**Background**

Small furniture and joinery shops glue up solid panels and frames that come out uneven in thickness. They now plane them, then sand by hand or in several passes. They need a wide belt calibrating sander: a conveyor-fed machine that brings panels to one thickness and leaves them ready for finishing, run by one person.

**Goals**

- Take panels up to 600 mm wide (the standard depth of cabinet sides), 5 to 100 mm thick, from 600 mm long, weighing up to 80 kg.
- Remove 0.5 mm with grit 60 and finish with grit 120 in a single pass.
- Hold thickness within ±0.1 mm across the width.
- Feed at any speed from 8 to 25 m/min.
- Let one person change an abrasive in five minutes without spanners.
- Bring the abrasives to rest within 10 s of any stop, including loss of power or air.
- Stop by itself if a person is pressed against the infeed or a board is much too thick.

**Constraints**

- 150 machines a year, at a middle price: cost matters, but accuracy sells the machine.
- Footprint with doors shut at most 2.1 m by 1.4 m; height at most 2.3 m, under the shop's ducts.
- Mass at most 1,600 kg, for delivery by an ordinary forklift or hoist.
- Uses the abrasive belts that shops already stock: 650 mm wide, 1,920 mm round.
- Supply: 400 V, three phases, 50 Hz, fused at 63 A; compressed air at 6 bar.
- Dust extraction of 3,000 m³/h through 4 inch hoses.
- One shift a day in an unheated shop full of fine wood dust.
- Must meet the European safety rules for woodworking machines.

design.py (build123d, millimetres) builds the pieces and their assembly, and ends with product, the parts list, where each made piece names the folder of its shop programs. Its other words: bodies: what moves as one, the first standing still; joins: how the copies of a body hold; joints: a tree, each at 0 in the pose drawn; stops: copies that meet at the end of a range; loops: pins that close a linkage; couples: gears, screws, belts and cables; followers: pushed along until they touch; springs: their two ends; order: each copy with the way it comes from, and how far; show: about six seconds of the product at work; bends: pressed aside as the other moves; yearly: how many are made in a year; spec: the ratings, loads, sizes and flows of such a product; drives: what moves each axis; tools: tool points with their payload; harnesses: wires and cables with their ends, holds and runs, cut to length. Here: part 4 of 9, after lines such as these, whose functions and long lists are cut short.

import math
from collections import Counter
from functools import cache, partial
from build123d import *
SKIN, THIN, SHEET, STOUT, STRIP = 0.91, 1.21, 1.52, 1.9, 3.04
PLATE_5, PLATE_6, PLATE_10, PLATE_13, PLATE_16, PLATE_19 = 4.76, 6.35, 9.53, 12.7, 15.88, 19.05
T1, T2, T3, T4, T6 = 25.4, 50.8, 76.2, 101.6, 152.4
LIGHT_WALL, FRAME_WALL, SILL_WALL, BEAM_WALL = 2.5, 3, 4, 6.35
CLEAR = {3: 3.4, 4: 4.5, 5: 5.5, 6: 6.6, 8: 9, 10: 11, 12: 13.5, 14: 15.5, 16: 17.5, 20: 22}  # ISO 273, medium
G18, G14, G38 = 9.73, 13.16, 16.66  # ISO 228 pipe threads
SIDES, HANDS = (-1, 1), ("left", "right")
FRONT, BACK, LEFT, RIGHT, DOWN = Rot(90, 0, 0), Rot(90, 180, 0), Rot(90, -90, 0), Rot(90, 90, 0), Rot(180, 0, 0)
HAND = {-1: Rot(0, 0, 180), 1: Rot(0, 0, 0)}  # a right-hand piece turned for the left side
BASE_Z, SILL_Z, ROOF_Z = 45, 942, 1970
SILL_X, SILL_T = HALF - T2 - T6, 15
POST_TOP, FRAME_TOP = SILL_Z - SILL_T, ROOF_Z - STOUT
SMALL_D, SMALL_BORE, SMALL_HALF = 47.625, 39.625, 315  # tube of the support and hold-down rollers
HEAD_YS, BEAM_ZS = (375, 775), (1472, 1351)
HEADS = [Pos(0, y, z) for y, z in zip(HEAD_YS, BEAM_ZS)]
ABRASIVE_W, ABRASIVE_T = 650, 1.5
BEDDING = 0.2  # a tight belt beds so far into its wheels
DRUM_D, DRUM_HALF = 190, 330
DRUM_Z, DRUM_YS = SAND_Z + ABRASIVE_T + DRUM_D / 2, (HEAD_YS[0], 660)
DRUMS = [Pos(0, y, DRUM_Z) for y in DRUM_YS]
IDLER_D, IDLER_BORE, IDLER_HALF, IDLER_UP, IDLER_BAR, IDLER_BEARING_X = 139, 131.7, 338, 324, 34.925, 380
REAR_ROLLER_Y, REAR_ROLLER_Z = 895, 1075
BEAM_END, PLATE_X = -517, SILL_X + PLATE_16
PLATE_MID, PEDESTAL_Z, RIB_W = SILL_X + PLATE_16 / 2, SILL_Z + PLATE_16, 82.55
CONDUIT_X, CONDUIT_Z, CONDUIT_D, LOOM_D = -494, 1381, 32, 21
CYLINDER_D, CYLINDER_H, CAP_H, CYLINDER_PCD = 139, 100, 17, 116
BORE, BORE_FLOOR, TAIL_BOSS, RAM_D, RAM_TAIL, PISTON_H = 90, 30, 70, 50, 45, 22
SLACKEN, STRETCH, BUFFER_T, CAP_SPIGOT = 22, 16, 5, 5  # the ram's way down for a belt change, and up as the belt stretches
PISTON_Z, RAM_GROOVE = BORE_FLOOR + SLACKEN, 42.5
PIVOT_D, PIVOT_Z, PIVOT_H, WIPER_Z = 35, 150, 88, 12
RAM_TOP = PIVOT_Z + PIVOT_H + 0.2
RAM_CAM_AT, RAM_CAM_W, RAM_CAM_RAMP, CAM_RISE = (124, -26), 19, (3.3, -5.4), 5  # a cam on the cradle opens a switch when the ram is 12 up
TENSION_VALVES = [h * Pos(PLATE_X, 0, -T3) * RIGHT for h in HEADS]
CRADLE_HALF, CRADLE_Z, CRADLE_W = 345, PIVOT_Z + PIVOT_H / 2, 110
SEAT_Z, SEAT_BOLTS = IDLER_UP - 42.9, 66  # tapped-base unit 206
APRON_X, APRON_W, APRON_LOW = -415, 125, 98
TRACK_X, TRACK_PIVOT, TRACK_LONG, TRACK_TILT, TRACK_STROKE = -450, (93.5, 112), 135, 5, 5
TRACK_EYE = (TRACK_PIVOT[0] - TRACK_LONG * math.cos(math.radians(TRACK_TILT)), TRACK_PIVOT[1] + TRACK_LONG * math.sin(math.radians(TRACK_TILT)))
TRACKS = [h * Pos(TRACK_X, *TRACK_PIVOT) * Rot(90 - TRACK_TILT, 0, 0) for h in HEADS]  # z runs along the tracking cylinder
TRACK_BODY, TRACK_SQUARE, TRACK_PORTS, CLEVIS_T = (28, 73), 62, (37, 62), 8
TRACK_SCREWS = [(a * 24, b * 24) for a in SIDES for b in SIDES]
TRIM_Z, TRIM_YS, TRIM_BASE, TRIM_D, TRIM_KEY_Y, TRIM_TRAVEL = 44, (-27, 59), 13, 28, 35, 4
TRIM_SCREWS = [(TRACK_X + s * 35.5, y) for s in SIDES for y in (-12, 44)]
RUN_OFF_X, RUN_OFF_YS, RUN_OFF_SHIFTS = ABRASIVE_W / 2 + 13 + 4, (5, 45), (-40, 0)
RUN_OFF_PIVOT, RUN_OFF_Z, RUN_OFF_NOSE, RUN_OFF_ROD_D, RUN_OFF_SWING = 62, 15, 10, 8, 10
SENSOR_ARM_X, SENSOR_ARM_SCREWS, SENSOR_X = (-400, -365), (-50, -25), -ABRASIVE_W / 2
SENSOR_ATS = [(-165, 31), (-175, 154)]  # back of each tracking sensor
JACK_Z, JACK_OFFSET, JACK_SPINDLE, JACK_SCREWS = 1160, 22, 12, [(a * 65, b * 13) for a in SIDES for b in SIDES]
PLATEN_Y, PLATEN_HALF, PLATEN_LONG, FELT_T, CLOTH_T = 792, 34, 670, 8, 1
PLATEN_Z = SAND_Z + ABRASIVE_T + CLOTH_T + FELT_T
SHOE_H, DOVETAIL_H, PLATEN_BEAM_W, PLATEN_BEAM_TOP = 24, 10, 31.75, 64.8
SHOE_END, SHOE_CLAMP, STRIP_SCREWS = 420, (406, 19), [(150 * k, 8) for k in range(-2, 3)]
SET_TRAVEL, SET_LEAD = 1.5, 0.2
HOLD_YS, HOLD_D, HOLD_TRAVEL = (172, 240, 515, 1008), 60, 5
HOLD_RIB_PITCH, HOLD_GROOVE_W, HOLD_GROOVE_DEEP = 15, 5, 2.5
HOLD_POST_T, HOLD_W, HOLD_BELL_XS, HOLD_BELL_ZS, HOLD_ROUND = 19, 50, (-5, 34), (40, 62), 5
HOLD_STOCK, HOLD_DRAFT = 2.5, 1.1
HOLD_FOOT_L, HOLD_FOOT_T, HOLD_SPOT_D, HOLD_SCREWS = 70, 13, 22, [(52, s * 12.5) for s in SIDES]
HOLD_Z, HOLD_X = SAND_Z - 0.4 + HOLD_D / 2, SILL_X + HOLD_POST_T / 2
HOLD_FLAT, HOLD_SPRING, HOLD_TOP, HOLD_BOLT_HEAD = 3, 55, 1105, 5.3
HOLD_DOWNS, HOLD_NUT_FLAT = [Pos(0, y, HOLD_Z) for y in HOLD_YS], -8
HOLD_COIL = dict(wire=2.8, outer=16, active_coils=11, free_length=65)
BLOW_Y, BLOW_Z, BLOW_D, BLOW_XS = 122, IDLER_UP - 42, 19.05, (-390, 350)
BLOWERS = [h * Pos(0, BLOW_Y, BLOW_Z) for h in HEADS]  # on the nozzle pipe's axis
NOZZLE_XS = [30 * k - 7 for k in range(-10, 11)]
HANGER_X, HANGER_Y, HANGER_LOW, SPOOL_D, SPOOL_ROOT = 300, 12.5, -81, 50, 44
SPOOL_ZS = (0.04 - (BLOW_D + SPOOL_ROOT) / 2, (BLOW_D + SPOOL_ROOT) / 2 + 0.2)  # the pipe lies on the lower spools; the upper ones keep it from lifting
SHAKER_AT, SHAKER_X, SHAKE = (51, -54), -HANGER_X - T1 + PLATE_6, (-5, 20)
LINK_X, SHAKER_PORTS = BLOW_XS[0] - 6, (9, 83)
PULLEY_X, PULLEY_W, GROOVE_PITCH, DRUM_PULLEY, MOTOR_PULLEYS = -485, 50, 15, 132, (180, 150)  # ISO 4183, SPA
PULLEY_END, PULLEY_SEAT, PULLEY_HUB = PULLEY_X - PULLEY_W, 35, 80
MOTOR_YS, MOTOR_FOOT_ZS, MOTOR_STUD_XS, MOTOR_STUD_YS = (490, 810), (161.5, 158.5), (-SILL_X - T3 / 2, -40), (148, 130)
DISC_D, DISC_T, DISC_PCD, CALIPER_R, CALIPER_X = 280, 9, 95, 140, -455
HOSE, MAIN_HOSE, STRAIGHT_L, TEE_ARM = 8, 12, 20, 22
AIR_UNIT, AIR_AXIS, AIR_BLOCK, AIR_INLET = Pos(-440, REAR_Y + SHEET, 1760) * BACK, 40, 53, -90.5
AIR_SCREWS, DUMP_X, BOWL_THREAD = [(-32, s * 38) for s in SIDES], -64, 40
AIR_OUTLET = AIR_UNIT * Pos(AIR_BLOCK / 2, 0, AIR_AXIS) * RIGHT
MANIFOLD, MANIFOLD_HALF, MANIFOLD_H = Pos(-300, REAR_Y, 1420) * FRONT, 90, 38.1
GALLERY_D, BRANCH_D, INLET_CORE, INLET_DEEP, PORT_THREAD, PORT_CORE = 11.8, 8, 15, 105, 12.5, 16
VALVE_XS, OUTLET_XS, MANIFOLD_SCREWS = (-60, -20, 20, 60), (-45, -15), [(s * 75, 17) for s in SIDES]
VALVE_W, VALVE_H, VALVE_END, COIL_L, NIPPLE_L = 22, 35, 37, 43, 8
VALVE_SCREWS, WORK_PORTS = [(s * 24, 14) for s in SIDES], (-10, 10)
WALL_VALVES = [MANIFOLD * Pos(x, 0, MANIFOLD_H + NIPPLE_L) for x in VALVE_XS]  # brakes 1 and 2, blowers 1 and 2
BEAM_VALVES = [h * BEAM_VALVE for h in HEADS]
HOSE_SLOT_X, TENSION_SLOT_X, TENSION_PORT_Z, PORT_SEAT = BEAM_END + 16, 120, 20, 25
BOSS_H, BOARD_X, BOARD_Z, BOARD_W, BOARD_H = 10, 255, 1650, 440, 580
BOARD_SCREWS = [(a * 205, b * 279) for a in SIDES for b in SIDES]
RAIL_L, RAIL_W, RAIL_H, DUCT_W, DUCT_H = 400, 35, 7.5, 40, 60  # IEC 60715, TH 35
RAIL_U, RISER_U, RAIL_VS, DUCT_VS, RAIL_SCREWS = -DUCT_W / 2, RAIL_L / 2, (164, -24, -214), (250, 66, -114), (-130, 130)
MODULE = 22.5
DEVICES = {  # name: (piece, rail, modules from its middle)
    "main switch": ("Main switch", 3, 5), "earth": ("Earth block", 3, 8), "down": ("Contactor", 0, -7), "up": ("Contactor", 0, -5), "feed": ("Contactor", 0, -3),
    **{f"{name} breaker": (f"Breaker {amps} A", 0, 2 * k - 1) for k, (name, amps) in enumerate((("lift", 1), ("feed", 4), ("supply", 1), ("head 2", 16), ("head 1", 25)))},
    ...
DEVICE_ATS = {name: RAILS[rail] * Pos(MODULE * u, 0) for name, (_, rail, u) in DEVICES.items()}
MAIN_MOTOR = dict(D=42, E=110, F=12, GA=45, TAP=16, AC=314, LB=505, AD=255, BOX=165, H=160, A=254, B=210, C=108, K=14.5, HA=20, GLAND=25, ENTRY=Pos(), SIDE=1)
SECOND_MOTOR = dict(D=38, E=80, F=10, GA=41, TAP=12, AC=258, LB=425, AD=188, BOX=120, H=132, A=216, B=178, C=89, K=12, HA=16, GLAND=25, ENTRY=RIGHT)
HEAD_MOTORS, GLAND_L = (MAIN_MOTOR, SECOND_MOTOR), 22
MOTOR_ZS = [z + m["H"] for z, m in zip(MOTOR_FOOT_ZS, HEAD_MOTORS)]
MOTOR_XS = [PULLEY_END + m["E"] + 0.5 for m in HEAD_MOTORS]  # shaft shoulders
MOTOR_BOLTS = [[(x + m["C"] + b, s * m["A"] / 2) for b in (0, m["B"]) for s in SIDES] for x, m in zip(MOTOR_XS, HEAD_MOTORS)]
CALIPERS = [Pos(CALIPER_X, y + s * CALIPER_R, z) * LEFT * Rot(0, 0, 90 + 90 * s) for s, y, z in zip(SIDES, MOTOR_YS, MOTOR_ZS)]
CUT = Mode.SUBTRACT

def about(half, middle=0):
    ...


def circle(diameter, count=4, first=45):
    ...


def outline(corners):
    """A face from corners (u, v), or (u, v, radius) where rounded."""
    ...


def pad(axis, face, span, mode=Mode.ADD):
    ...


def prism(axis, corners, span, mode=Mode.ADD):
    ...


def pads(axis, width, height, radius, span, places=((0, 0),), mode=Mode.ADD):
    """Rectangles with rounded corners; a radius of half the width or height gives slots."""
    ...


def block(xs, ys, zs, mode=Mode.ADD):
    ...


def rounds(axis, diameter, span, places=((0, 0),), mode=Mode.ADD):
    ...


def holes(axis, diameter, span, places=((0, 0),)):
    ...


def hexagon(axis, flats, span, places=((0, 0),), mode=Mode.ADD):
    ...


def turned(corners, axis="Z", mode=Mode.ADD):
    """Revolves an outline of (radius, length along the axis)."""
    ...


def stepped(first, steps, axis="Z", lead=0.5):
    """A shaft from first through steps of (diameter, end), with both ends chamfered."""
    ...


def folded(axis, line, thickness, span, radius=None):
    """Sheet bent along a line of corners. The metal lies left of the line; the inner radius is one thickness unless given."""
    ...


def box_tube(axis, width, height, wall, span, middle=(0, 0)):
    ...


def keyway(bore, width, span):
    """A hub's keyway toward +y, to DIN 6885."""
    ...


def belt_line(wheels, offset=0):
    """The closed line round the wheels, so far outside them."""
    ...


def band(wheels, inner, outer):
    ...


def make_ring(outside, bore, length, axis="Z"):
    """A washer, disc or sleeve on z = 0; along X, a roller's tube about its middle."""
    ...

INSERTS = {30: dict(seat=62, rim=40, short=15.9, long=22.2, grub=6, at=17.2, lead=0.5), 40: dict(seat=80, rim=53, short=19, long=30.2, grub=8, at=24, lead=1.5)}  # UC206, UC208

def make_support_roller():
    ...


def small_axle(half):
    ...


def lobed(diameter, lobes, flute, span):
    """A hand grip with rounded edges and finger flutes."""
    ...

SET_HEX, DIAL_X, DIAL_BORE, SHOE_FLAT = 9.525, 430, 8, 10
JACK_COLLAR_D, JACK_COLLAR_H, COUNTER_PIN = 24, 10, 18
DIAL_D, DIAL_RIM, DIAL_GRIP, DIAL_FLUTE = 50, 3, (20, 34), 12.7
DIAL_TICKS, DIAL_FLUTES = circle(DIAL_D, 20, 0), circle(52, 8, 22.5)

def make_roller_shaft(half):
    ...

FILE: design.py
def make_rear_roller_shaft():
    return make_roller_shaft(PLATE_X + 34)


def make_tapped_unit():
    with BuildPart() as part:
        prism("Z", [(-46, -30), (46, -30), (41, 41, 38), (-41, 41, 38)], about(13))
        fillet(part.edges().filter_by(Plane.XY).filter_by_position(Axis.Y, -29, 50), 3)
        pads("Y", 94, 38, 3, (-42.9, -25))
        for s in SIDES:
            block(about(21), (-42.9, -25), (s * 13, s * 20), CUT)  # the foot stands out in two pads
            holes("Z", 70, (s * 10.5, s * 20))  # recess round the insert
        hexagon("Y", 7, (40, 45))
        rounds("Y", 5, (45, 53))  # grease nipple
        holes("Z", INSERTS[30]["seat"], about(20))
        holes("Y", 14, (-42.9, -24.9), [(s * SEAT_BOLTS / 2, 0) for s in SIDES])
    return part.part


def make_jack_case():
    """The spindle runs along y through the origin, in a wheel of 29 between two 51101; the flange lies on the side plate."""
    worm = [(JACK_OFFSET, 0)]
    with BuildPart() as part:
        pads("Z", 68, 50, 6, (-22, PLATE_16 / 2), [(10, 0)])
        pads("Z", 146, 50, 12, (PLATE_16 / 2, PLATE_16 / 2 + 10))
        holes("Z", CLEAR[6], (0, 20), JACK_SCREWS)
        holes("Y", JACK_SPINDLE + 0.1, about(25))
        holes("Y", JACK_COLLAR_D + 0.4, about(JACK_COLLAR_H / 2 + SET_TRAVEL))  # room for the stop collar
        holes("Z", 6, (PLATE_16 / 2 + 4, 20), [(JACK_OFFSET, COUNTER_PIN)])
        holes("Z", 16.1, about(22), worm)
        holes("Z", 19.2, about(14.05), worm)
    return part.part


def make_jack_worm():
    with BuildPart() as part:
        stepped(-22, [(16, -14), (19, 14), (16, 30)])
        hexagon("Z", SET_HEX + 0.05, about(30), mode=CUT)
        holes("Y", 4, (0, 9), [(0, 25)])
    return part.part


def make_jack_spindle():
    low, high = about(JACK_COLLAR_H / 2, JACK_Z - PLATEN_Z - PLATEN_BEAM_TOP)
    with BuildPart() as part:
        stepped(-16, [(JACK_SPINDLE, low), (JACK_COLLAR_D, high), (JACK_SPINDLE, high + 18)])
    return part.part


def make_setting_shaft():
    with BuildPart() as part:
        hexagon("X", SET_HEX, (-PLATE_MID - 30, DIAL_X))
        stepped(DIAL_X - 1, [(DIAL_BORE - 0.02, DIAL_X + 24)], "X")
        block(about(6, DIAL_X + 14), about(5), (DIAL_BORE / 2 - 1, 6), CUT)
    return part.part


def make_dial():
    """Each tick is 0.01 of height."""
    with BuildPart() as part:
        stepped(0, [(DIAL_D, DIAL_RIM), (24, DIAL_GRIP[0]), (44, DIAL_GRIP[1])], lead=0.8)
        holes("Z", DIAL_FLUTE, DIAL_GRIP, DIAL_FLUTES)
        holes("Z", 1.2, (0, DIAL_RIM), DIAL_TICKS)
        holes("Z", DIAL_BORE, (0, 26))
        holes("Y", 6, (0, 12), [(0, 14)])
    return part.part


def make_counter_case():
    """It shows the platen's height, and bears the mark that the dial is read by."""
    with BuildPart() as part:
        pads("Z", 32, 50, 6, (0, 31), [(0, 9)])
        rounds("Z", 6, (-5, 0), [(0, COUNTER_PIN)])
        holes("Z", 16.4, (0, 13))
        holes("Z", 16.1, (0, 31))
        holes("Z", 22.2, (17.9, 26.1))
        pads("Y", 22, 9, 1, (33, 34), [(0, 20)], CUT)  # window
        block(about(0.5), (25, 34), (30.5, 31), CUT)
    return part.part


def make_counter_hub():
    with BuildPart() as part:
        stepped(13, [(16, 18), (22, 26), (16, 31)])
        hexagon("Z", SET_HEX + 0.05, (13, 31), mode=CUT)
    return part.part


def dovetail(play):
    """The half of a 60 degree dovetail, from its foot to its neck."""
    foot = PLATEN_BEAM_W / 2 - 0.5 + play
    return [(foot, SHOE_H - DOVETAIL_H - play / 2), (foot - DOVETAIL_H * math.tan(math.radians(30)), SHOE_H + 0.05 - play / 2)]


def make_platen_beam():
    half = [*dovetail(0), (PLATEN_BEAM_W / 2, SHOE_H + 0.05), (PLATEN_BEAM_W / 2, PLATEN_BEAM_TOP)]
    with BuildPart() as part:
        prism("X", half + [(-y, z) for y, z in half[::-1]], (-PLATE_MID - 18, SHOE_END))
        holes("Z", JACK_SPINDLE, (PLATEN_BEAM_TOP - 22, PLATEN_BEAM_TOP), [(s * PLATE_MID, 0) for s in SIDES])
        pads("Z", 16, 20, 3.5, (0, SHOE_H), [(SHOE_CLAMP[0], -SHOE_FLAT - 10)], CUT)  # the shoe's knob bears here
    return part.part


def make_platen_shoe():
    half = dovetail(0.1)
    with BuildPart() as part:
        block((-SILL_X, SHOE_END), about(PLATEN_HALF), (0, SHOE_H))
        prism("X", half + [(-y, z) for y, z in half[::-1]], (-SILL_X, SHOE_END), CUT)
        holes("Y", 4, (PLATEN_HALF - 12, PLATEN_HALF), STRIP_SCREWS)
        holes("Y", 5, (-PLATEN_HALF, 0), [SHOE_CLAMP])
    return part.part


def make_platen_felt():
    with BuildPart() as part:
        block(about(PLATEN_LONG / 2), (-PLATEN_HALF, PLATEN_HALF - 4), (-FELT_T, 0))
    return part.part


def make_graphite_cloth():
    low, back = -FELT_T - CLOTH_T, PLATEN_HALF + CLOTH_T
    with BuildPart() as part:
        folded("X", [(-PLATEN_HALF, low), (back, low), (back, 18)], CLOTH_T, about(PLATEN_LONG / 2), 4)
        holes("Y", CLEAR[4], (0, back), STRIP_SCREWS)
    return part.part


def make_cloth_strip():
    with BuildPart() as part:
        pads("Y", PLATEN_LONG, 16, 2, (0, STRIP), [(0, 8)])
        holes("Y", CLEAR[4], (0, STRIP), STRIP_SCREWS)
    return part.part


def make_shoe_knob():
    with BuildPart() as part:
        lobed(25, 7, 7, (8, 16))
        stepped(-25, [(5, 0), (12, 9)])
    return part.part


def make_abrasive(k):
    lower = [(PLATEN_Y + PLATEN_HALF - 4, PLATEN_Z - FELT_T + 4, 4 + CLOTH_T), (REAR_ROLLER_Y, REAR_ROLLER_Z, IDLER_D / 2)] if k else []
    wheels = [(DRUM_YS[k], DRUM_Z, DRUM_D / 2), *lower, (HEAD_YS[k], BEAM_ZS[k] + IDLER_UP, IDLER_D / 2)]
    with BuildPart() as part:
        pad("X", band(wheels, -BEDDING, ABRASIVE_T), about(ABRASIVE_W / 2))
    return part.part


# ---------------------------------------------------------------- Tension and tracking

TRIM_COVER_SCREWS, TRIM_KNOB_Y, SPOT_FACE = [(s * 20.5, 0) for s in SIDES], TRIM_YS[0] - 6, 18
TRIM_HALF = [(44, 0), (44, TRIM_BASE + 1.6), (25, TRIM_BASE + 1.6, 2.5), (25, TRIM_Z + 14), (16, TRIM_Z + 23)]
BANJOS = [at * Pos(-36, 0, z) * LEFT * Rot(0, 0, -130) for at in TRACKS for z in TRACK_PORTS]


def make_tension_cylinder():
    """Air under the piston lifts the ram; the long tail, inside the beam, guides it."""
    r, seal, port = RAM_TAIL / 2, RAM_TAIL / 2 + 2.55, [(0, TENSION_PORT_Z)]
    with BuildPart() as part:
        turned([(r, -80), (TAIL_BOSS / 2 - 1, -80), (TAIL_BOSS / 2, -79), (TAIL_BOSS / 2, 0), (CYLINDER_D / 2, 0), (CYLINDER_D / 2, CYLINDER_H), (BORE / 2 + 1, CYLINDER_H), (BORE / 2, CYLINDER_H - 2),
                (BORE / 2, BORE_FLOOR), (r, BORE_FLOOR), (r, 16.8), (seal, 16.8), (seal, 13.2), (r, 13.2)])
        holes("Z", CLEAR[8], (0, CYLINDER_H), circle(CYLINDER_PCD))
        for s in SIDES:  # G1/4 ports for the hose and the pressure switch
            for diameter, deep in ((PORT_SEAT, 1), (G14, 14), (11.8, 17), (6, 34.5)):
                holes("X", diameter, about(deep, s * CYLINDER_D / 2), port)
            holes("Z", 5, (TENSION_PORT_Z, BORE_FLOOR), [(s * 39, 0)])
    return part.part


def make_cylinder_cap():
    with BuildPart() as part:
        stepped(-CAP_SPIGOT, [(BORE - 0.05, 0), (CYLINDER_D, CAP_H)], lead=1)
        holes("Z", RAM_D, (-CAP_SPIGOT, CAP_H))
        holes("Z", RAM_D + 5.1, about(1.8, WIPER_Z))
        holes("Z", CLEAR[8], (0, CAP_H), circle(CYLINDER_PCD))
        holes("Z", 14, (CAP_H - 8.5, CAP_H), circle(CYLINDER_PCD))
        holes("Z", 3, (-CAP_SPIGOT, CAP_H), [(41, 0)])  # vent
    return part.part


def make_ram():
    with BuildPart() as part:
        stepped(-75, [(RAM_TAIL - 0.06, PISTON_Z + 0.15), (RAM_GROOVE, PISTON_Z + 2), (RAM_TAIL + 1.03, PISTON_Z + PISTON_H), (RAM_D - 0.06, PIVOT_Z), (PIVOT_D - 0.05, RAM_TOP)], lead=1.5)
        holes("Z", 10, (RAM_TOP - 22, RAM_TOP))
    return part.part


def make_piston():
    r, root, bore = BORE / 2 - 0.1, BORE / 2 - 3.05, RAM_TAIL / 2 + 0.5
    with BuildPart() as part:
        turned([(bore, 2), (30, 2), (30, 0), (35, 0), (35, 2), (r, 2), (r, 10), (root, 10), (root, 14), (r, 14), (r, PISTON_H), (bore, PISTON_H)])
    return part.part


def make_cradle_beam():
    with BuildPart() as part:
        box_tube("X", T3, T3, FRAME_WALL, about(CRADLE_HALF))
        holes("Z", 57.2, about(T3))
    return part.part


def make_cradle_boss():
    return make_ring(57.15, 41, PIVOT_H - 6)


def make_cradle_cheek():
    with BuildPart() as part:
        prism("X", [(-45, PIVOT_Z), (45, PIVOT_Z), (CRADLE_W / 2, SEAT_Z - PLATE_10), (-CRADLE_W / 2, SEAT_Z - PLATE_10)], (0, PLATE_10))
    return part.part


def make_cradle_seat():
    with BuildPart() as part:
        block((CRADLE_HALF - IDLER_BEARING_X, -APRON_X - PLATE_10 - IDLER_BEARING_X), about(CRADLE_W / 2), (-PLATE_10, 0))
        holes("Z", CLEAR[14], (-PLATE_10, 0), [(0, s * SEAT_BOLTS / 2) for s in SIDES])
    return part.part


def make_cradle_apron():
    with BuildPart() as part:
        block((0, PLATE_10), about(APRON_W / 2), (APRON_LOW, SEAT_Z))
        holes("X", 12.2, (0, PLATE_10), [TRACK_EYE])
    return part.part


def make_ram_cam():
    """When the abrasive parts or is too long, the ram runs up and this ramp of 30 degrees forces the switch open."""
    (foot, crest), top = RAM_CAM_RAMP, CRADLE_Z - T3 / 2
    with BuildPart() as part:
        prism("Y", [(0, top), (-2 * RAM_CAM_W, top), (-RAM_CAM_W, 40), (-RAM_CAM_W, crest - 9, 3), (CAM_RISE, crest - 9, 3), (CAM_RISE, crest), (0, foot)], about(PLATE_10 / 2))
    return part.part


def make_pivot_washer():
    return make_ring(48, CLEAR[10], PLATE_5)


def make_tension_valve():
    with BuildPart() as part:
        pads("Z", 56, 90, 3, (0, 2))
        stepped(-55, [(44, 1), (24, 8)])
        holes("Z", 10.1, (-10, 8))
        holes("Z", 16.2, (-16.1, -9.9))
        holes("Z", G14, (-55, -45), [(v, 0) for v in WORK_PORTS])
        holes("Z", CLEAR[4], (0, 2), [(0, s * 37) for s in SIDES])
    return part.part

def make_valve_knob():
    with BuildPart() as part:
        stepped(-16, [(16, -10), (10, 8.1), (24, 16)])
        pads("Z", 9, 40, 4.5, (12, 28), [(0, 6)])
    return part.part


def make_trim_block():
    with BuildPart() as part:
        prism("Y", TRIM_HALF + [(-x, *rest) for x, *rest in TRIM_HALF[::-1]], TRIM_YS)
        holes("Y", TRIM_D, TRIM_YS, [(0, TRIM_Z)])
        holes("Y", 34, (TRIM_YS[0], TRIM_YS[0] + 6.1), [(0, TRIM_Z)])
        holes("Y", 4, (TRIM_YS[0], TRIM_YS[0] + 14), [(u, TRIM_Z + v) for u, v in TRIM_COVER_SCREWS])
        holes("X", 8, (-25, 0), [(TRIM_KEY_Y, TRIM_Z)])
        for diameter, reach in ((CLEAR[8], (0, TRIM_BASE)), (SPOT_FACE, (TRIM_BASE, TRIM_Z))):
            holes("Z", diameter, reach, [(x - TRACK_X, y) for x, y in TRIM_SCREWS])
    return part.part


def make_trim_plunger():
    end = TRACK_PIVOT[0] + 12
    with BuildPart() as part:
        stepped(-10, [(TRIM_D - 0.05, end)], lead=1)
        holes("Z", 12, (-10, 22))
        pads("X", 8.1, 8.1 + 2 * TRIM_TRAVEL, 4.05, (8.5, 15), [(0, TRIM_KEY_Y)], CUT)
        pads("X", 6, 26, 0, about(15), [(s * 15, end - 13) for s in SIDES], CUT)
        holes("Y", 12.2, about(15), [(0, TRACK_PIVOT[0])])
    return part.part


def make_trim_spindle():
    with BuildPart() as part:
        stepped(TRIM_KNOB_Y - 26, [(11.95, TRIM_YS[0] + 0.05), (33, TRIM_YS[0] + 6.05), (9.4, -17), (12, 14)], lead=1)
        block(about(6), (5, 7), about(6, TRIM_KNOB_Y - 8), CUT)
    return part.part


def make_trim_cover():
    with BuildPart() as part:
        pads("Z", 54, 46, 23, (0, PLATE_5))
        holes("Z", 12.2, (0, PLATE_5))
        holes("Z", CLEAR[4], (0, PLATE_5), TRIM_COVER_SCREWS)
    return part.part


def make_trim_knob():
    with BuildPart() as part:
        lobed(54, 12, 9, (20, 37))
        turned([(0, 0), (15, 0), (15, 16), (25, 16), (25, 21), (0, 21)])
        holes("Z", 12, (0, 27))
        holes("Y", 6, (0, 15), [(0, 8)])
    return part.part


@cache
def make_rod_end():  # ISO 12240-4, M12
    with BuildPart() as part:
        turned([(0, -6), (15, -6, 1.5), (15, 6, 1.5), (0, 6)], "X")
        turned([(0, -50), (8.75, -50), (8.75, -19), (5.5, -13), (0, -13)])
        hexagon("Z", 19, (-50, -43.5))
        Sphere(11.15, mode=CUT)
        holes("Z", 12, (-50, -28))
    return part.part


@cache
def make_rod_end_ball():
    with BuildPart() as part:
        Sphere(11.11, rotation=(0, 90, 0))
        block(about(8), about(12), about(12), Mode.INTERSECT)
        holes("X", 12.1, about(8))
    return part.part


def make_clevis():
    base = TRACK_BODY[0] - CLEVIS_T
    with BuildPart() as part:
        pads("Z", TRACK_SQUARE, TRACK_SQUARE, 4, (base, TRACK_BODY[0]))
        for s in SIDES:
            prism("X", [(-16, base), (-16, -17, 14), (16, -17, 14), (16, base)], (s * 8.05, s * 16))
        holes("X", 12, about(16))
        holes("Z", CLEAR[6], (base, TRACK_BODY[0]), TRACK_SCREWS)
    return part.part


def make_clevis_pin():
    with BuildPart() as part:
        stepped(-19, [(15.875, -16), (12.02, 16.15), (9, 17.45), (12.02, 20)])  # tight in the clevis: the rod end's ball does the turning
    return part.part


def make_tracking_cylinder():
    back, front = TRACK_BODY
    with BuildPart() as part:
        pads("Z", TRACK_SQUARE, TRACK_SQUARE, 6, TRACK_BODY)
        pads("Z", 12, 26, 3, TRACK_BODY, [(-30, 0)])  # port rib
        holes("Z", 5, TRACK_BODY, [p for a in SIDES for b in SIDES for p in ((a * 31, b * 16), (b * 16, a * 31))])  # grooves of the profile
        rounds("Z", 38, (front, front + 3))
        holes("Z", 50, about(10 + TRACK_STROKE / 2, (back + front) / 2))
        holes("Z", 20.1, (back + 20, front + 3))
        holes("Z", 6, (back, back + 14), TRACK_SCREWS)
        holes("X", G18, (-36, -28), [(0, z) for z in TRACK_PORTS])
    return part.part


def make_tracking_rod():
    middle = sum(TRACK_BODY) / 2
    with BuildPart() as part:
        stepped(middle - 10, [(49.9, middle + 10), (20, TRACK_LONG - 56), (12, TRACK_LONG - 32)])
    return part.part


def make_tracking_spacer():
    long = APRON_X - TRACK_X - 8
    with BuildPart() as part:
        turned([(6.1, 0), (12.7, 0), (12.7, long - 9), (7.6, long - 3), (7.6, long), (6.1, long)])
    return part.part


def make_banjo_stud():
    with BuildPart() as part:
        stepped(-6, [(G18, 0), (14, 2), (10, 22)])
        hexagon("Z", 13, (16, 20))
    return part.part


def make_banjo_body():
    with BuildPart() as part:
        rounds("Z", 15, (2, 16))
        rounds("X", 11, (0, 12), [(0, 9)])
        rounds("X", 14, (12, 24), [(0, 9)])
        rounds("X", HOSE + 3, (24, 25.5), [(0, 9)])
        rounds("X", 14, (25.5, 27), [(0, 9)])  # release ring
        holes("Z", 10, (2, 16))
        holes("X", 8, (10, 27), [(0, 9)])  # push-in 8
    return part.part


def make_sensor_arm(k, steps):
    y, z = SENSOR_ATS[k]
    with BuildPart() as part:
        folded("X", [(y - STRIP, z + 27), (y - STRIP, z - 31), *steps, (-12, 0)], STRIP, SENSOR_ARM_X)
        prism("Y", [(SENSOR_ARM_X[1], z - 24), (SENSOR_X + 20, z - 24, 4), (SENSOR_X + 20, z + 27, 4), (SENSOR_ARM_X[1], z + 27)], (y - STRIP, y))
        pads("Y", 20, CLEAR[4], CLEAR[4] / 2, (y - STRIP, y), [(SENSOR_X, z + s * 19) for s in SIDES], CUT)
        holes("Y", CLEAR[4], (y - STRIP, y), [(SENSOR_X - 30, z - 17)])  # spare hole
        holes("Z", CLEAR[6], (0, STRIP), [(sum(SENSOR_ARM_X) / 2, v) for v in SENSOR_ARM_SCREWS])
    return part.part


def make_first_sensor_arm():
    return make_sensor_arm(0, [])


def make_second_sensor_arm():
    return make_sensor_arm(1, [(-T3, SENSOR_ATS[1][1] - 31), (-T3, 0)])


def make_edge_sensor():
    with BuildPart() as part:
        pads("Z", 22, 50, 2, (0, 30))
        pads("Z", 14, 30, 3, (29, 30), [(0, 5)], CUT)  # lens
        pads("Z", 2, 2, 0.5, (16, 28), [(s * 11, 4 * k) for s in SIDES for k in range(-5, 3)], CUT)  # ribbed sides
        holes("Z", 4, (0, 11), [(0, s * 19) for s in SIDES])
    return part.part


def make_run_off_switch():
    """Its rod swings either way until it meets the mouth of the nose; a spring in the case centres it."""
    swing, mouth = math.radians(RUN_OFF_SWING), RUN_OFF_PIVOT + RUN_OFF_NOSE
    with BuildPart() as part:
        pads("Z", 28, 56, 3, (0, 28), [(0, sum(RUN_OFF_YS) / 2)])
        rounds("Y", 16, (50, mouth), [(0, RUN_OFF_Z)])
        holes("Y", 2 * RUN_OFF_NOSE * math.tan(swing) + RUN_OFF_ROD_D / math.cos(swing), (RUN_OFF_PIVOT - 7, mouth), [(0, RUN_OFF_Z)])
        holes("Z", 3.05, about(8, RUN_OFF_Z), [(0, RUN_OFF_PIVOT)])
        holes("Z", 4.3, (0, 28), [(0, y) for y in RUN_OFF_YS])
    return part.part


def make_run_off_rod():
    with BuildPart() as part:
        rounds("Y", RUN_OFF_ROD_D, (RUN_OFF_PIVOT - 5, 148), [(0, RUN_OFF_Z)])
        rounds("Z", 3, about(7.5, RUN_OFF_Z), [(0, RUN_OFF_PIVOT)])
    return part.part


# ---------------------------------------------------------------- Belt blowers


def make_hanger(k):
    with BuildPart() as part:
        block(about(T1), (0, PLATE_10), (HANGER_LOW, FRAME_TOP - PLATE_5 - BEAM_ZS[k] - BLOW_Z))
        holes("Y", 8, (0, PLATE_10), [(0, z) for z in SPOOL_ZS])
    return part.part


def make_first_hanger():
    return make_hanger(0)


def make_second_hanger():
    return make_hanger(1)


def make_hanger_foot():
    with BuildPart() as part:
        pads("Z", 110, 32, 4, (-PLATE_5, 0))
    return part.part


def make_shaker_lug():
    y, z = SHAKER_AT
    with BuildPart() as part:
        block((-PLATE_6, 0), (HANGER_Y + PLATE_10, y + 24), (HANGER_LOW, z + 24))
        pads("X", 82.4, 22.4, 11.2, (-PLATE_6, 0), [(y + 30, z)], CUT)  # ISO 6432 nose, M22
    return part.part


def make_spool():
    rim, root = SPOOL_D / 2, SPOOL_ROOT / 2
    with BuildPart() as part:
        turned([(5.1, -12.3), (rim, -12.3), (rim, -7.3), (root, -4), (root, 4), (rim, 7.3), (rim, 12.3), (5.1, 12.3)])
    return part.part


def make_spool_screw():
    with BuildPart() as part:
        stepped(-11, [(8, 0), (10, 25), (16, 32)])
        hexagon("Z", 5, (28, 32), mode=CUT)
    return part.part


def make_blower_pipe():
    with BuildPart() as part:
        rounds("X", BLOW_D, BLOW_XS)
        holes("X", BLOW_D - 7, BLOW_XS)
        holes("X", G14, (BLOW_XS[1] - 13, BLOW_XS[1]))  # G1/4 inlet
        holes("Y", 5, (-BLOW_D, 0), [(x, 0) for x in NOZZLE_XS])
    return part.part


def make_blower_plug():
    with BuildPart() as part:
        stepped(-12, [(BLOW_D - 7.05, 0), (BLOW_D, 6), (8, 22)])
    return part.part


def make_nozzle():
    with BuildPart() as part:
        turned([(0, -3), (2.5, -3), (2.5, 0), (3.4, 0), (3.4, 7), (1.5, 12), (0, 12)])
        hexagon("Z", 7, (0, 4))
        holes("Z", 0.6, (-3, 12))
    return part.part


def make_shaker_link():
    with BuildPart() as part:
        pad("X", Face(belt_line([(0, 0, 15), (*SHAKER_AT, 15)])), (-PLATE_5, 0))
        holes("X", CLEAR[8], (-PLATE_5, 0))
        holes("X", CLEAR[10], (-PLATE_5, 0), [SHAKER_AT])
    return part.part


def make_shaker_cylinder():
    with BuildPart() as part:
        stepped(-92, [(30, -74), (27, -18), (30, 0), (22, 22)])
        holes("Z", 25, (-40 - SHAKE[1], -30 - SHAKE[0]))
        holes("Z", 10.1, (-30, 22))
        holes("X", G18, (-15, -8), [(0, -z) for z in SHAKER_PORTS])
    return part.part


def make_shaker_rod():
    with BuildPart() as part:
        stepped(-40, [(24.9, -30), (10, 90)])
    return part.part


# ---------------------------------------------------------------- Hold-down rollers

HOLD_BRACKETS = [Pos(s * SILL_X, y, SILL_Z) * HAND[s] for y in HOLD_YS for s in SIDES]
HOLD_GROOVE_XS = range(HOLD_RIB_PITCH - SMALL_HALF, SMALL_HALF, HOLD_RIB_PITCH)


def make_hold_down_casting():
    """A foot, a bell-shaped base and a post, drafted from the middle to both flanks. Sole and top have stock for facing."""
    (inner, outer), (shoulder, neck), top, foot = HOLD_BELL_XS, HOLD_BELL_ZS, HOLD_TOP - SILL_Z + HOLD_STOCK, HOLD_FOOT_T + 2
    profile = [(inner, -HOLD_STOCK), (HOLD_FOOT_L, -HOLD_STOCK), (HOLD_FOOT_L, foot, 7), (outer, foot, 4), (outer, shoulder, 50), (HOLD_POST_T, neck, 15),
               (HOLD_POST_T, top), (0, top), (0, neck, 30), (inner, shoulder, 80)]
    with BuildPart() as part:
        extrude(Plane.XZ * outline(profile), amount=HOLD_W / 2, both=True, taper=HOLD_DRAFT)
        flanks = part.edges().group_by(Axis.Y)
        fillet([edge for flank in (flanks[0], flanks[-1]) for edge in flank.sort_by(Axis.Z)[1:-1]], HOLD_ROUND)
    return part.part


def make_hold_down_bracket():
    flat, top = HOLD_Z + HOLD_FLAT - SILL_Z, HOLD_TOP - SILL_Z
    stop, seat = flat + HOLD_TRAVEL, flat + HOLD_SPRING
    chamber = [(16, flat - 32, 4.2), (16, flat - 8, 4.2), (10.05, flat - 8)]  # a spanner reaches the jam nut here
    half = [*chamber, (10.05, stop - 0.35, 4.2), (8.5, stop + 1.2), (8.5, seat - 14), (12.5, seat - 10, 4.2), (12.5, seat, 4.2)]
    casting = make_hold_down_casting()
    with BuildPart() as part:
        add(casting)
        block(about(2 * HOLD_FOOT_L), about(HOLD_W), (0, top), Mode.INTERSECT)
        prism("X", half + [(-y, *rest) for y, *rest in half[::-1]], HOLD_BELL_XS, CUT)
        holes("Z", CLEAR[8], (flat, top), [(HOLD_POST_T / 2, 0)])
        holes("Z", CLEAR[10], (0, HOLD_FOOT_T), HOLD_SCREWS)
        holes("Z", HOLD_SPOT_D, (HOLD_FOOT_T, top), HOLD_SCREWS)
    return part.part


def make_hold_down_tube():
    return make_support_roller()


def make_hold_down_cover():
    return make_ring(HOLD_D, SMALL_D, 2 * SMALL_HALF, "X")


def make_infeed_cover():
    """On the first hold-down roller: ring grooves let the rubber give to rough stock and grip it."""
    groove = make_ring(HOLD_D + 2, HOLD_D - 2 * HOLD_GROOVE_DEEP, HOLD_GROOVE_W, "X")
    with BuildPart() as part:
        rounds("X", HOLD_D, about(SMALL_HALF))
        holes("X", SMALL_D, about(SMALL_HALF))
        with Locations(*[(x, 0, 0) for x in HOLD_GROOVE_XS]):
            add(groove, mode=CUT)
    return part.part


def make_hold_down_axle():
    with BuildPart() as part:
        small_axle(SILL_X + HOLD_POST_T + 2)
        pads("Y", 40, 10, 0, about(12), [(s * (SILL_X + 19.8), HOLD_FLAT + 5) for s in SIDES], CUT)  # seats of the springs
        pads("Y", 40, 10, 0, about(12), [(s * (SILL_X + 19.8), HOLD_NUT_FLAT - 5) for s in SIDES], CUT)  # and of the jam nuts
        holes("Z", 8, about(12), [(s * HOLD_X, 0) for s in SIDES])
    return part.part


def make_hold_down_spring():
    return make_ring(HOLD_COIL["outer"], HOLD_COIL["outer"] - 2 * HOLD_COIL["wire"], HOLD_SPRING)


# ---------------------------------------------------------------- Sanding drives

MOTOR_PULLEY_ATS = [Pos(PULLEY_X, y, z) * LEFT for y, z in zip(MOTOR_YS, MOTOR_ZS)]
DRUM_PULLEY_ATS = [at * Pos(PULLEY_X, 0, 0) * LEFT for at in DRUMS]
CALIPER_BOLTS, CALIPER_PORT, BRAKE_GAP = [(24, s * 20) for s in SIDES], Pos(3, 0, 78), 0.5
CALIPER_PINS, CARRIER_X, CARRIER_T = [(27, s * 9) for s in SIDES], 15, 12


def make_motor_plate(k, ys):
    through = (-PLATE_13, 0)
    with BuildPart() as part:
        block((CALIPER_X, MOTOR_STUD_XS[1] + 25), ys, through)
        pads("Z", 290, HEAD_MOTORS[k]["A"] - 80, 25, through, [(-230, 0)], CUT)
        holes("Z", CLEAR[16], through, [(x, s * MOTOR_STUD_YS[k]) for x in MOTOR_STUD_XS for s in SIDES])
        holes("Z", (12, 10)[k], through, MOTOR_BOLTS[k])  # IEC 160M and 132M feet
    return part.part


def make_first_motor_plate():
    return make_motor_plate(0, (-CALIPER_R - 45, 168))


def make_second_motor_plate():
    return make_motor_plate(1, (-148, CALIPER_R + 45))


def wedges(datum, rim, root, play=0):
    """Three SPA grooves or ribs of 38 degrees, 11 wide at the datum radius, about the pulley's middle."""
    slope = math.tan(math.radians(19))
    return [(datum + r, k * GROOVE_PITCH + s * (5.5 - play + r * slope)) for k in (-1, 0, 1) for s, r in ((-1, rim), (-1, root), (1, root), (1, rim))]


def pulley_recess(radius, top, hub):
    """The cast recess between rim and hub."""
    web = 16 if hub else 30
    draft = (top - web) / 10
    return [(radius - 20 + draft, top), (radius - 20, web, 3), (34, web, 3), (34 - draft, top)]


def make_pulley(datum, bore, key, hub=0):
    radius = datum / 2
    with BuildPart() as part:
        turned([(0, 0), (radius + 2.75, 0), *[(r, z + PULLEY_W / 2) for r, z in wedges(radius, 2.75, -11)], (radius + 2.75, PULLEY_W), *pulley_recess(radius, PULLEY_W, hub), (0, PULLEY_W)])
        if hub:
            stepped(-hub, [(PULLEY_HUB, 1)], lead=1)
            holes("Z", 8, (0, 16), circle(DISC_PCD))
        holes("Z", bore, (-hub, PULLEY_W))
        keyway(bore, key, (-hub, PULLEY_W))
    return part.part


def make_first_pulley():
    return make_pulley(MOTOR_PULLEYS[0], MAIN_MOTOR["D"], MAIN_MOTOR["F"], MOTOR_XS[0] - PULLEY_X)


def make_second_pulley():
    return make_pulley(MOTOR_PULLEYS[1], SECOND_MOTOR["D"], SECOND_MOTOR["F"], MOTOR_XS[1] - PULLEY_X)


def make_drum_pulley():
    return make_pulley(DRUM_PULLEY, PULLEY_SEAT, 10)


def make_large_end_washer():
    return make_ring(58, CLEAR[16], PLATE_6)


def make_end_washer():
    return make_ring(54, CLEAR[12], PLATE_6)


def make_v_belt(k):
    path = belt_line([(MOTOR_YS[k], MOTOR_ZS[k], MOTOR_PULLEYS[k] / 2), (DRUM_YS[k], DRUM_Z, DRUM_PULLEY / 2)])
    ribs, way = wedges(0, 3, -7.5, -BEDDING), path.tangent_at(0)
    with BuildPart() as part:
        sweep(Plane(path.position_at(0), x_dir=(way.Y, -way.X, 0), z_dir=way) * outline([*ribs, (4.5, ribs[-1][1]), (4.5, ribs[0][1])]), path)
    return part.part


def make_brake_disc():
    with BuildPart() as part:
        rounds("Z", DISC_D, (-DISC_T, 0))
        holes("Z", PULLEY_HUB + 0.05, (-DISC_T, 0))
        holes("Z", CLEAR[8], (-DISC_T, 0), circle(DISC_PCD))
    return part.part


def make_brake_post(k):
    foot = SIDES[k] * HEAD_MOTORS[k]["H"]
    with BuildPart() as part:
        prism("Z", [(3, foot), (45, foot), (45, -SIDES[k] * 38, 8), (3, -SIDES[k] * 38, 8)], (-PLATE_10, 0))
        holes("Z", CLEAR[10], (-PLATE_10, 0), CALIPER_BOLTS)
    return part.part


def make_first_brake_post():
    return make_brake_post(0)


def make_second_brake_post():
    return make_brake_post(1)


def make_caliper_carrier():
    """The caliper floats on its two pins, so both linings grip the disc."""
    with BuildPart() as part:
        block((CARRIER_X, 40), about(35), (0, CARRIER_T))
        rounds("Z", 10, (CARRIER_T, 36), CALIPER_PINS)
        rounds("Z", 13, (36, 40), CALIPER_PINS)
        holes("Z", 10, (0, CARRIER_T), CALIPER_BOLTS)
    return part.part


def make_caliper():
    """The disc's rim lies on the z axis, its middle toward -x."""
    near = CALIPER_X - PULLEY_X - DISC_T
    with BuildPart() as part:
        prism("Y", [(-30, 0, 4), (40, 0, 4), (40, 48, 4), (-30, 48, 4), (-30, 38), (5, 38), (5, 14), (-30, 14)], about(35))
        pads("Z", 26, 50, 6, (14, near - BRAKE_GAP), [(-15, 0)])  # fixed lining
        rounds("Z", 68, (48, 78), [(3, 0)])  # disc springs, and the piston that releases them
        holes("Z", 16.1, (38, 55), [(-15, 0)])
        holes("Z", 24.1, (55 - BRAKE_GAP - 2, 60), [(-15, 0)])
        holes("Z", G14, (66, 78), [(3, 0)])
        block((CARRIER_X - 0.5, 40), about(35), (0, CARRIER_T), CUT)
        holes("Z", 10.1, (CARRIER_T, 36), CALIPER_PINS)
        holes("Z", 13.2, (33, 41), CALIPER_PINS)
    return part.part


def make_brake_pad():
    with BuildPart() as part:
        pads("Z", 26, 50, 6, (CALIPER_X - PULLEY_X + BRAKE_GAP, 38), [(-15, 0)])
        rounds("Z", 16, (38, 55), [(-15, 0)])
        rounds("Z", 24, (55, 60), [(-15, 0)])
    return part.part


# ---------------------------------------------------------------- Air supply and hoses

# Where the fittings are screwed in; an elbow's socket points along its place's x.
STRAIGHTS = [
    *[at for h, valve, hand in zip(HEADS, BEAM_VALVES, TENSION_VALVES) for at in (
        *[valve * Pos(0, v, VALVE_H) for v in WORK_PORTS], *[hand * Pos(v, 0, -55) * DOWN * Rot(0, 0, 90) for v in WORK_PORTS], h * Pos(CYLINDER_D / 2 - 1, 0, TENSION_PORT_Z) * RIGHT)],
]
ELBOWS = [
    *[at * Pos(0, 0, VALVE_H) * Rot(0, 0, a) for at, a in zip(WALL_VALVES, (-120, 120, 90, 90))],
    *[at * Pos(BLOW_XS[1], 0, 0) * RIGHT * Rot(0, 0, 90) for at in BLOWERS],
    CALIPERS[0] * CALIPER_PORT * Rot(0, 0, -90), CALIPERS[1] * CALIPER_PORT,
]
MAIN_ELBOWS = [AIR_OUTLET * Rot(0, 0, -90), MANIFOLD * Pos(-MANIFOLD_HALF, 0, T1 / 2) * LEFT * Rot(0, 0, 180)]
SHAKER_ELBOWS = [at * Pos(SHAKER_X, *SHAKER_AT) * Pos(x, 15, 0) * BACK * Rot(0, 0, 90) for at in BLOWERS for x in SHAKER_PORTS]
TWIN_ELBOWS, TWIN = [at * DOWN for at in BEAM_VALVES], (-8, 8)
PRESSURE_SWITCH = MANIFOLD * Pos(MANIFOLD_HALF, 0, T1 / 2) * RIGHT
HEAD_REGULATORS, REGULATOR_OUTLET = [MANIFOLD * Pos(x, -T1, T1 / 2) * FRONT for x in OUTLET_XS[::-1]], (30, 18)
BEAM_GROMMET = HEADS[1] * Pos(CONDUIT_X, T3, CONDUIT_Z - BEAM_ZS[0]) * BACK


def make_air_unit():
    """Dump valve and filter-regulator on one wall bracket; the air flows along x."""
    axis, half = [(0, AIR_AXIS)], AIR_BLOCK / 2
    with BuildPart() as part:
        pads("Y", AIR_BLOCK, AIR_BLOCK, 6, about(20), [(0, AIR_AXIS), (DUMP_X, AIR_AXIS)])
        block((DUMP_X + half, -half), about(17), (0, AIR_AXIS + 20))
        pads("Z", 19, 96, 4, (0, 4), [(AIR_SCREWS[0][0], 0)])
        rounds("Y", 46, (20, 52), axis)  # spring bonnet
        rounds("Y", 20, (-48, -20), [(DUMP_X, AIR_AXIS)])  # silencer
        holes("Y", 12.1, (10, 20), [(DUMP_X, AIR_AXIS)])
        holes("Y", 18.2, (9.9, 14.1), [(DUMP_X, AIR_AXIS)])
        holes("Y", 12.1, (42, 52), axis)
        holes("Y", 18.2, (41.9, 46.1), axis)
        holes("Y", BOWL_THREAD, (-20, -11), axis)
        holes("Z", G18, about(8, AIR_AXIS + half))  # G1/8 gauge port
        holes("X", 10, (AIR_INLET, half), axis)
        holes("Y", 8, (-20, 0), axis)
        holes("Z", 3, (AIR_AXIS, AIR_AXIS + half))
        holes("X", G38, about(13, AIR_INLET), axis)  # G3/8 inlet, ISO 228
        holes("X", G38, about(13, half), axis)
        holes("Z", CLEAR[6], (0, 4), AIR_SCREWS)
    return part.part


def make_filter_bowl():
    with BuildPart() as part:
        turned([(0, 12), (BOWL_THREAD / 2, 12), (BOWL_THREAD / 2, 20), (23, 20), (23, 100, 14), (6, 100), (6, 116), (0, 116)])
        turned([(0, 12), (17, 12), (17, 94, 8), (0, 94)], mode=CUT)
    return part.part


def make_regulator_knob():
    with BuildPart() as part:
        lobed(38, 10, 6, (52.1, 86))
        stepped(42, [(18, 46), (12, 53)])
    return part.part


def make_air_gauge():
    with BuildPart() as part:
        stepped(-7, [(G18, 0), (12, 8), (42, 28)], lead=1)
        hexagon("Z", 14, (0, 8))
        holes("Z", 37, (26, 28))
        block((-2, 15), about(0.7), (26, 27))  # pointer
    return part.part


def make_dump_knob():
    with BuildPart() as part:
        stepped(10, [(18, 14), (12, 20.1), (36, 30)])
        pads("Z", 44, 10, 5, (30, 50))
        holes("Y", 7, about(5), [(14, 40)])  # for a padlock
    return part.part


def make_manifold():
    gallery = [(0, T1 / 2)]
    with BuildPart() as part:
        block(about(MANIFOLD_HALF), about(T1), (0, MANIFOLD_H))
        holes("X", GALLERY_D, about(MANIFOLD_HALF), gallery)
        holes("X", INLET_CORE, about(INLET_DEEP, -MANIFOLD_HALF), gallery)
        holes("X", G38, about(PORT_THREAD, -MANIFOLD_HALF), gallery)  # G3/8 inlet and G1/4 ports, ISO 228
        holes("X", G14, about(PORT_THREAD, MANIFOLD_HALF), gallery)
        for diameter, deep in ((G14, PORT_THREAD), (GALLERY_D, PORT_CORE), (BRANCH_D, T1)):
            holes("Z", diameter, (MANIFOLD_H - deep, MANIFOLD_H), [(x, 0) for x in VALVE_XS])
            holes("Y", diameter, (-T1, deep - T1), [(x, T1 / 2) for x in OUTLET_XS])
        holes("Z", 6, (0, 12), MANIFOLD_SCREWS)
    return part.part


def solenoid_valve(near, ports):
    """The spool lies along y; the inlet is at the origin, the outlets are opposite. The coil's plug stands on the inlet's side."""
    block(about(VALVE_W / 2), (near, VALVE_END), (0, VALVE_H))
    pads("Y", VALVE_W - 1, 29, 3, (VALVE_END, VALVE_END + COIL_L - 5), [(0, VALVE_H / 2)])
    rounds("Y", 15, (VALVE_END, VALVE_END + COIL_L), [(0, VALVE_H / 2)])
    pads("Z", VALVE_W - 1, 28, 3, (-26, 4), [(0, VALVE_END + 22)])
    holes("Z", G14, (0, 9))
    holes("Z", G14, (VALVE_H - 9, VALVE_H), [(0, v) for v in ports])


@cache
def make_wall_valve():
    with BuildPart() as part:
        solenoid_valve(-30, [0])
        rounds("Z", 11, (-6, 0), [(0, -20)])  # silencer
        rounds("Y", 14, (VALVE_END + 22, VALVE_END + 48), [(0, -14)])
    return part.part


def make_tracking_valve():
    with BuildPart() as part:
        solenoid_valve(-VALVE_END, WORK_PORTS)
        rounds("Z", 11, (-6, 0), [(0, s * 22) for s in SIDES])  # throttle silencers set the speed
        rounds("X", 14, (0, 22), [(VALVE_END + 22, -14)])
        holes("X", 4.3, about(VALVE_W / 2), VALVE_SCREWS)
    return part.part


def make_pressure_switch():
    with BuildPart() as part:
        stepped(-9, [(G14, 0), (20, 10), (24, 52), (12, 64)], lead=1)
        hexagon("Z", 21, (0, 10))
    return part.part


def make_head_regulator():
    """It sets one head's belt tension; its non-return valve keeps the belt tight while the brakes stop it."""
    reach, high = REGULATOR_OUTLET
    with BuildPart() as part:
        rounds("Z", G14, (-7, 0))
        hexagon("Z", 17, (0, 8))
        pads("Z", 22, 22, 4, (8, 54))
        rounds("Y", HOSE + 6, (0, reach), [(0, high)])
        rounds("Y", 26, (0, 22), [(0, 41)])  # gauge
        holes("Y", 22, (21, 22), [(0, 41)])
        holes("Y", HOSE, (reach - 17, reach), [(0, high)])  # push-in 8
        holes("Y", HOSE - 3, (0, reach), [(0, high)])
        holes("Z", HOSE - 2, (-7, high + 3))
        holes("Z", 8.1, (46, 54))
        holes("Z", 12.2, (45.9, 50.1))
    return part.part


def make_head_regulator_knob():
    with BuildPart() as part:
        lobed(20, 8, 4, (54.1, 66))
        stepped(46, [(12, 50), (8, 55)])
    return part.part


def make_nipple():
    with BuildPart() as part:
        rounds("Z", G14, (-7, NIPPLE_L + 7))
        hexagon("Z", 17, (0, NIPPLE_L))
        holes("Z", 8, (-7, NIPPLE_L + 7))
    return part.part


def make_straight():
    with BuildPart() as part:
        rounds("Z", G14, (-7, STRAIGHT_L))
        hexagon("Z", 16, (0, STRAIGHT_L - 4))
        holes("Z", HOSE, (3, STRAIGHT_L))  # push-in 8
        holes("Z", HOSE - 2, (-7, 3))
    return part.part


def socket(tube=HOSE, beside=0):
    """The mouth of an elbow."""
    return Pos(11 + 2 * tube, beside, tube / 2 + 5) * RIGHT


@cache
def make_elbow(thread, tube=HOSE, sockets=(0,)):
    reach, _, high = socket(tube).position
    places, bore = [(v, high) for v in sockets], tube / 2 + 1
    with BuildPart() as part:
        rounds("Z", thread, (-6, 0))
        hexagon("Z", round(thread) + 4, (0, 2 * high - 1))
        rounds("X", tube + 6, (-3, reach), places)
        holes("X", tube, (10, reach), places)  # push-in
        holes("X", bore, (0, 10), places)
        holes("Z", bore, (-6, high))
        holes("Y", bore - 1, about(max(sockets) + 1), [(0.5, high)])
        if tube > HOSE:
            rounds("X", tube - 4, (10, reach - 1), places)  # the sleeve that backs a large hose
            holes("X", bore, (10, reach), places)
    return part.part


def release_neck(axis, at):
    """The gap under a push-in fitting's release ring."""
    (near, far), root = about(0.75, at), HOSE / 2 + 1.5
    turned([(root, near), (HOSE + 1, near), (HOSE + 1, far), (root, far)], axis, mode=CUT)


def make_tee():
    with BuildPart() as part:
        rounds("Z", HOSE + 7, about(TEE_ARM))
        rounds("X", HOSE + 6, (0, TEE_ARM))
        eyes = [(10, s * 9.5) for s in SIDES]
        rounds("Y", 7, about(5), eyes)  # fixing eyes
        holes("Y", 3.2, about(5), eyes)
        for axis, s in (("Z", -1), ("Z", 1), ("X", 1)):
            release_neck(axis, s * (TEE_ARM - 2.2))
        for s in SIDES:
            holes("Z", HOSE, (s * 5, s * TEE_ARM))  # push-in 8
        holes("X", HOSE, (5, TEE_ARM))
        holes("Z", HOSE - 2, about(5))
        holes("X", HOSE - 3, (0, 5))
    return part.part


@cache
def make_grommet(hole, bore, wall):
    """The wall lies below z = 0."""
    r, lip = hole / 2, hole / 2 + 2
    with BuildPart() as part:
        turned([(bore / 2, 2), (lip, 2), (lip, 0), (r, 0), (r, -wall), (r + 1, -wall), (r - 0.5, -wall - 3), (bore / 2, -wall - 3)])
    return part.part


# ---------------------------------------------------------------- Cabinet


def rail_screws(places):
    return [at * Pos(u, 0) for at in places for u in RAIL_SCREWS]


def mounted(piece):
    return [DEVICE_ATS[name] for name, device in DEVICES.items() if device[0] == piece]


def make_mounting_plate():
    with BuildPart() as part:
        pads("Z", BOARD_W, BOARD_H, 5, (-STRIP, 0))
        holes("Z", CLEAR[6], (-STRIP, 0), BOARD_SCREWS)
        holes("Z", 4, (-STRIP, 0), [p for u in RAIL_SCREWS for p in ((RISER_U, DUCT_VS[1] + u), *[(RAIL_U + u, v) for v in RAIL_VS + DUCT_VS])])
    return part.part


def make_plate_boss():
    return make_ring(15.875, 6, BOSS_H)


def make_din_rail():
    with BuildPart() as part:
        half = [(13.5, 0), (13.5, RAIL_H - 1), (RAIL_W / 2, RAIL_H - 1)]
        folded("X", [(-v, w) for v, w in half[::-1]] + half, 1, about(RAIL_L / 2), 0.8)
        pads("Z", 18, 5.2, 2.6, (0, 1), [(25 * k, 0) for k in range(-7, 8)], CUT)
    return part.part


def make_duct(windows=()):
    """Slotted wiring duct with every other finger broken out, and all of them at the windows where other ducts meet it."""
    side = DUCT_W / 2
    half = [(side, 0), (side, DUCT_H - 7), (side - 2, DUCT_H - 5), (side - 2, DUCT_H - 2), (side - 1.3, DUCT_H - 2), (side - 2, DUCT_H), (side - 3.5, DUCT_H), (side - 3.5, DUCT_H - 6), (side - 1.5, DUCT_H - 8), (side - 1.5, 2)]
    with BuildPart() as part:
        prism("X", half + [(-v, w) for v, w in half[::-1]], about(RAIL_L / 2))
        pads("Z", MODULE - 5, 2 * DUCT_W, 0, (8, DUCT_H), [(MODULE * k, 0) for k in range(-8, 9)], CUT)
        if windows:
            pads("Z", DUCT_W + 8, 2 * DUCT_W, 0, (2, DUCT_H), [(u, 0) for u in windows], CUT)
        holes("Z", CLEAR[4], (0, 2), [(u, 0) for u in RAIL_SCREWS])
    return part.part
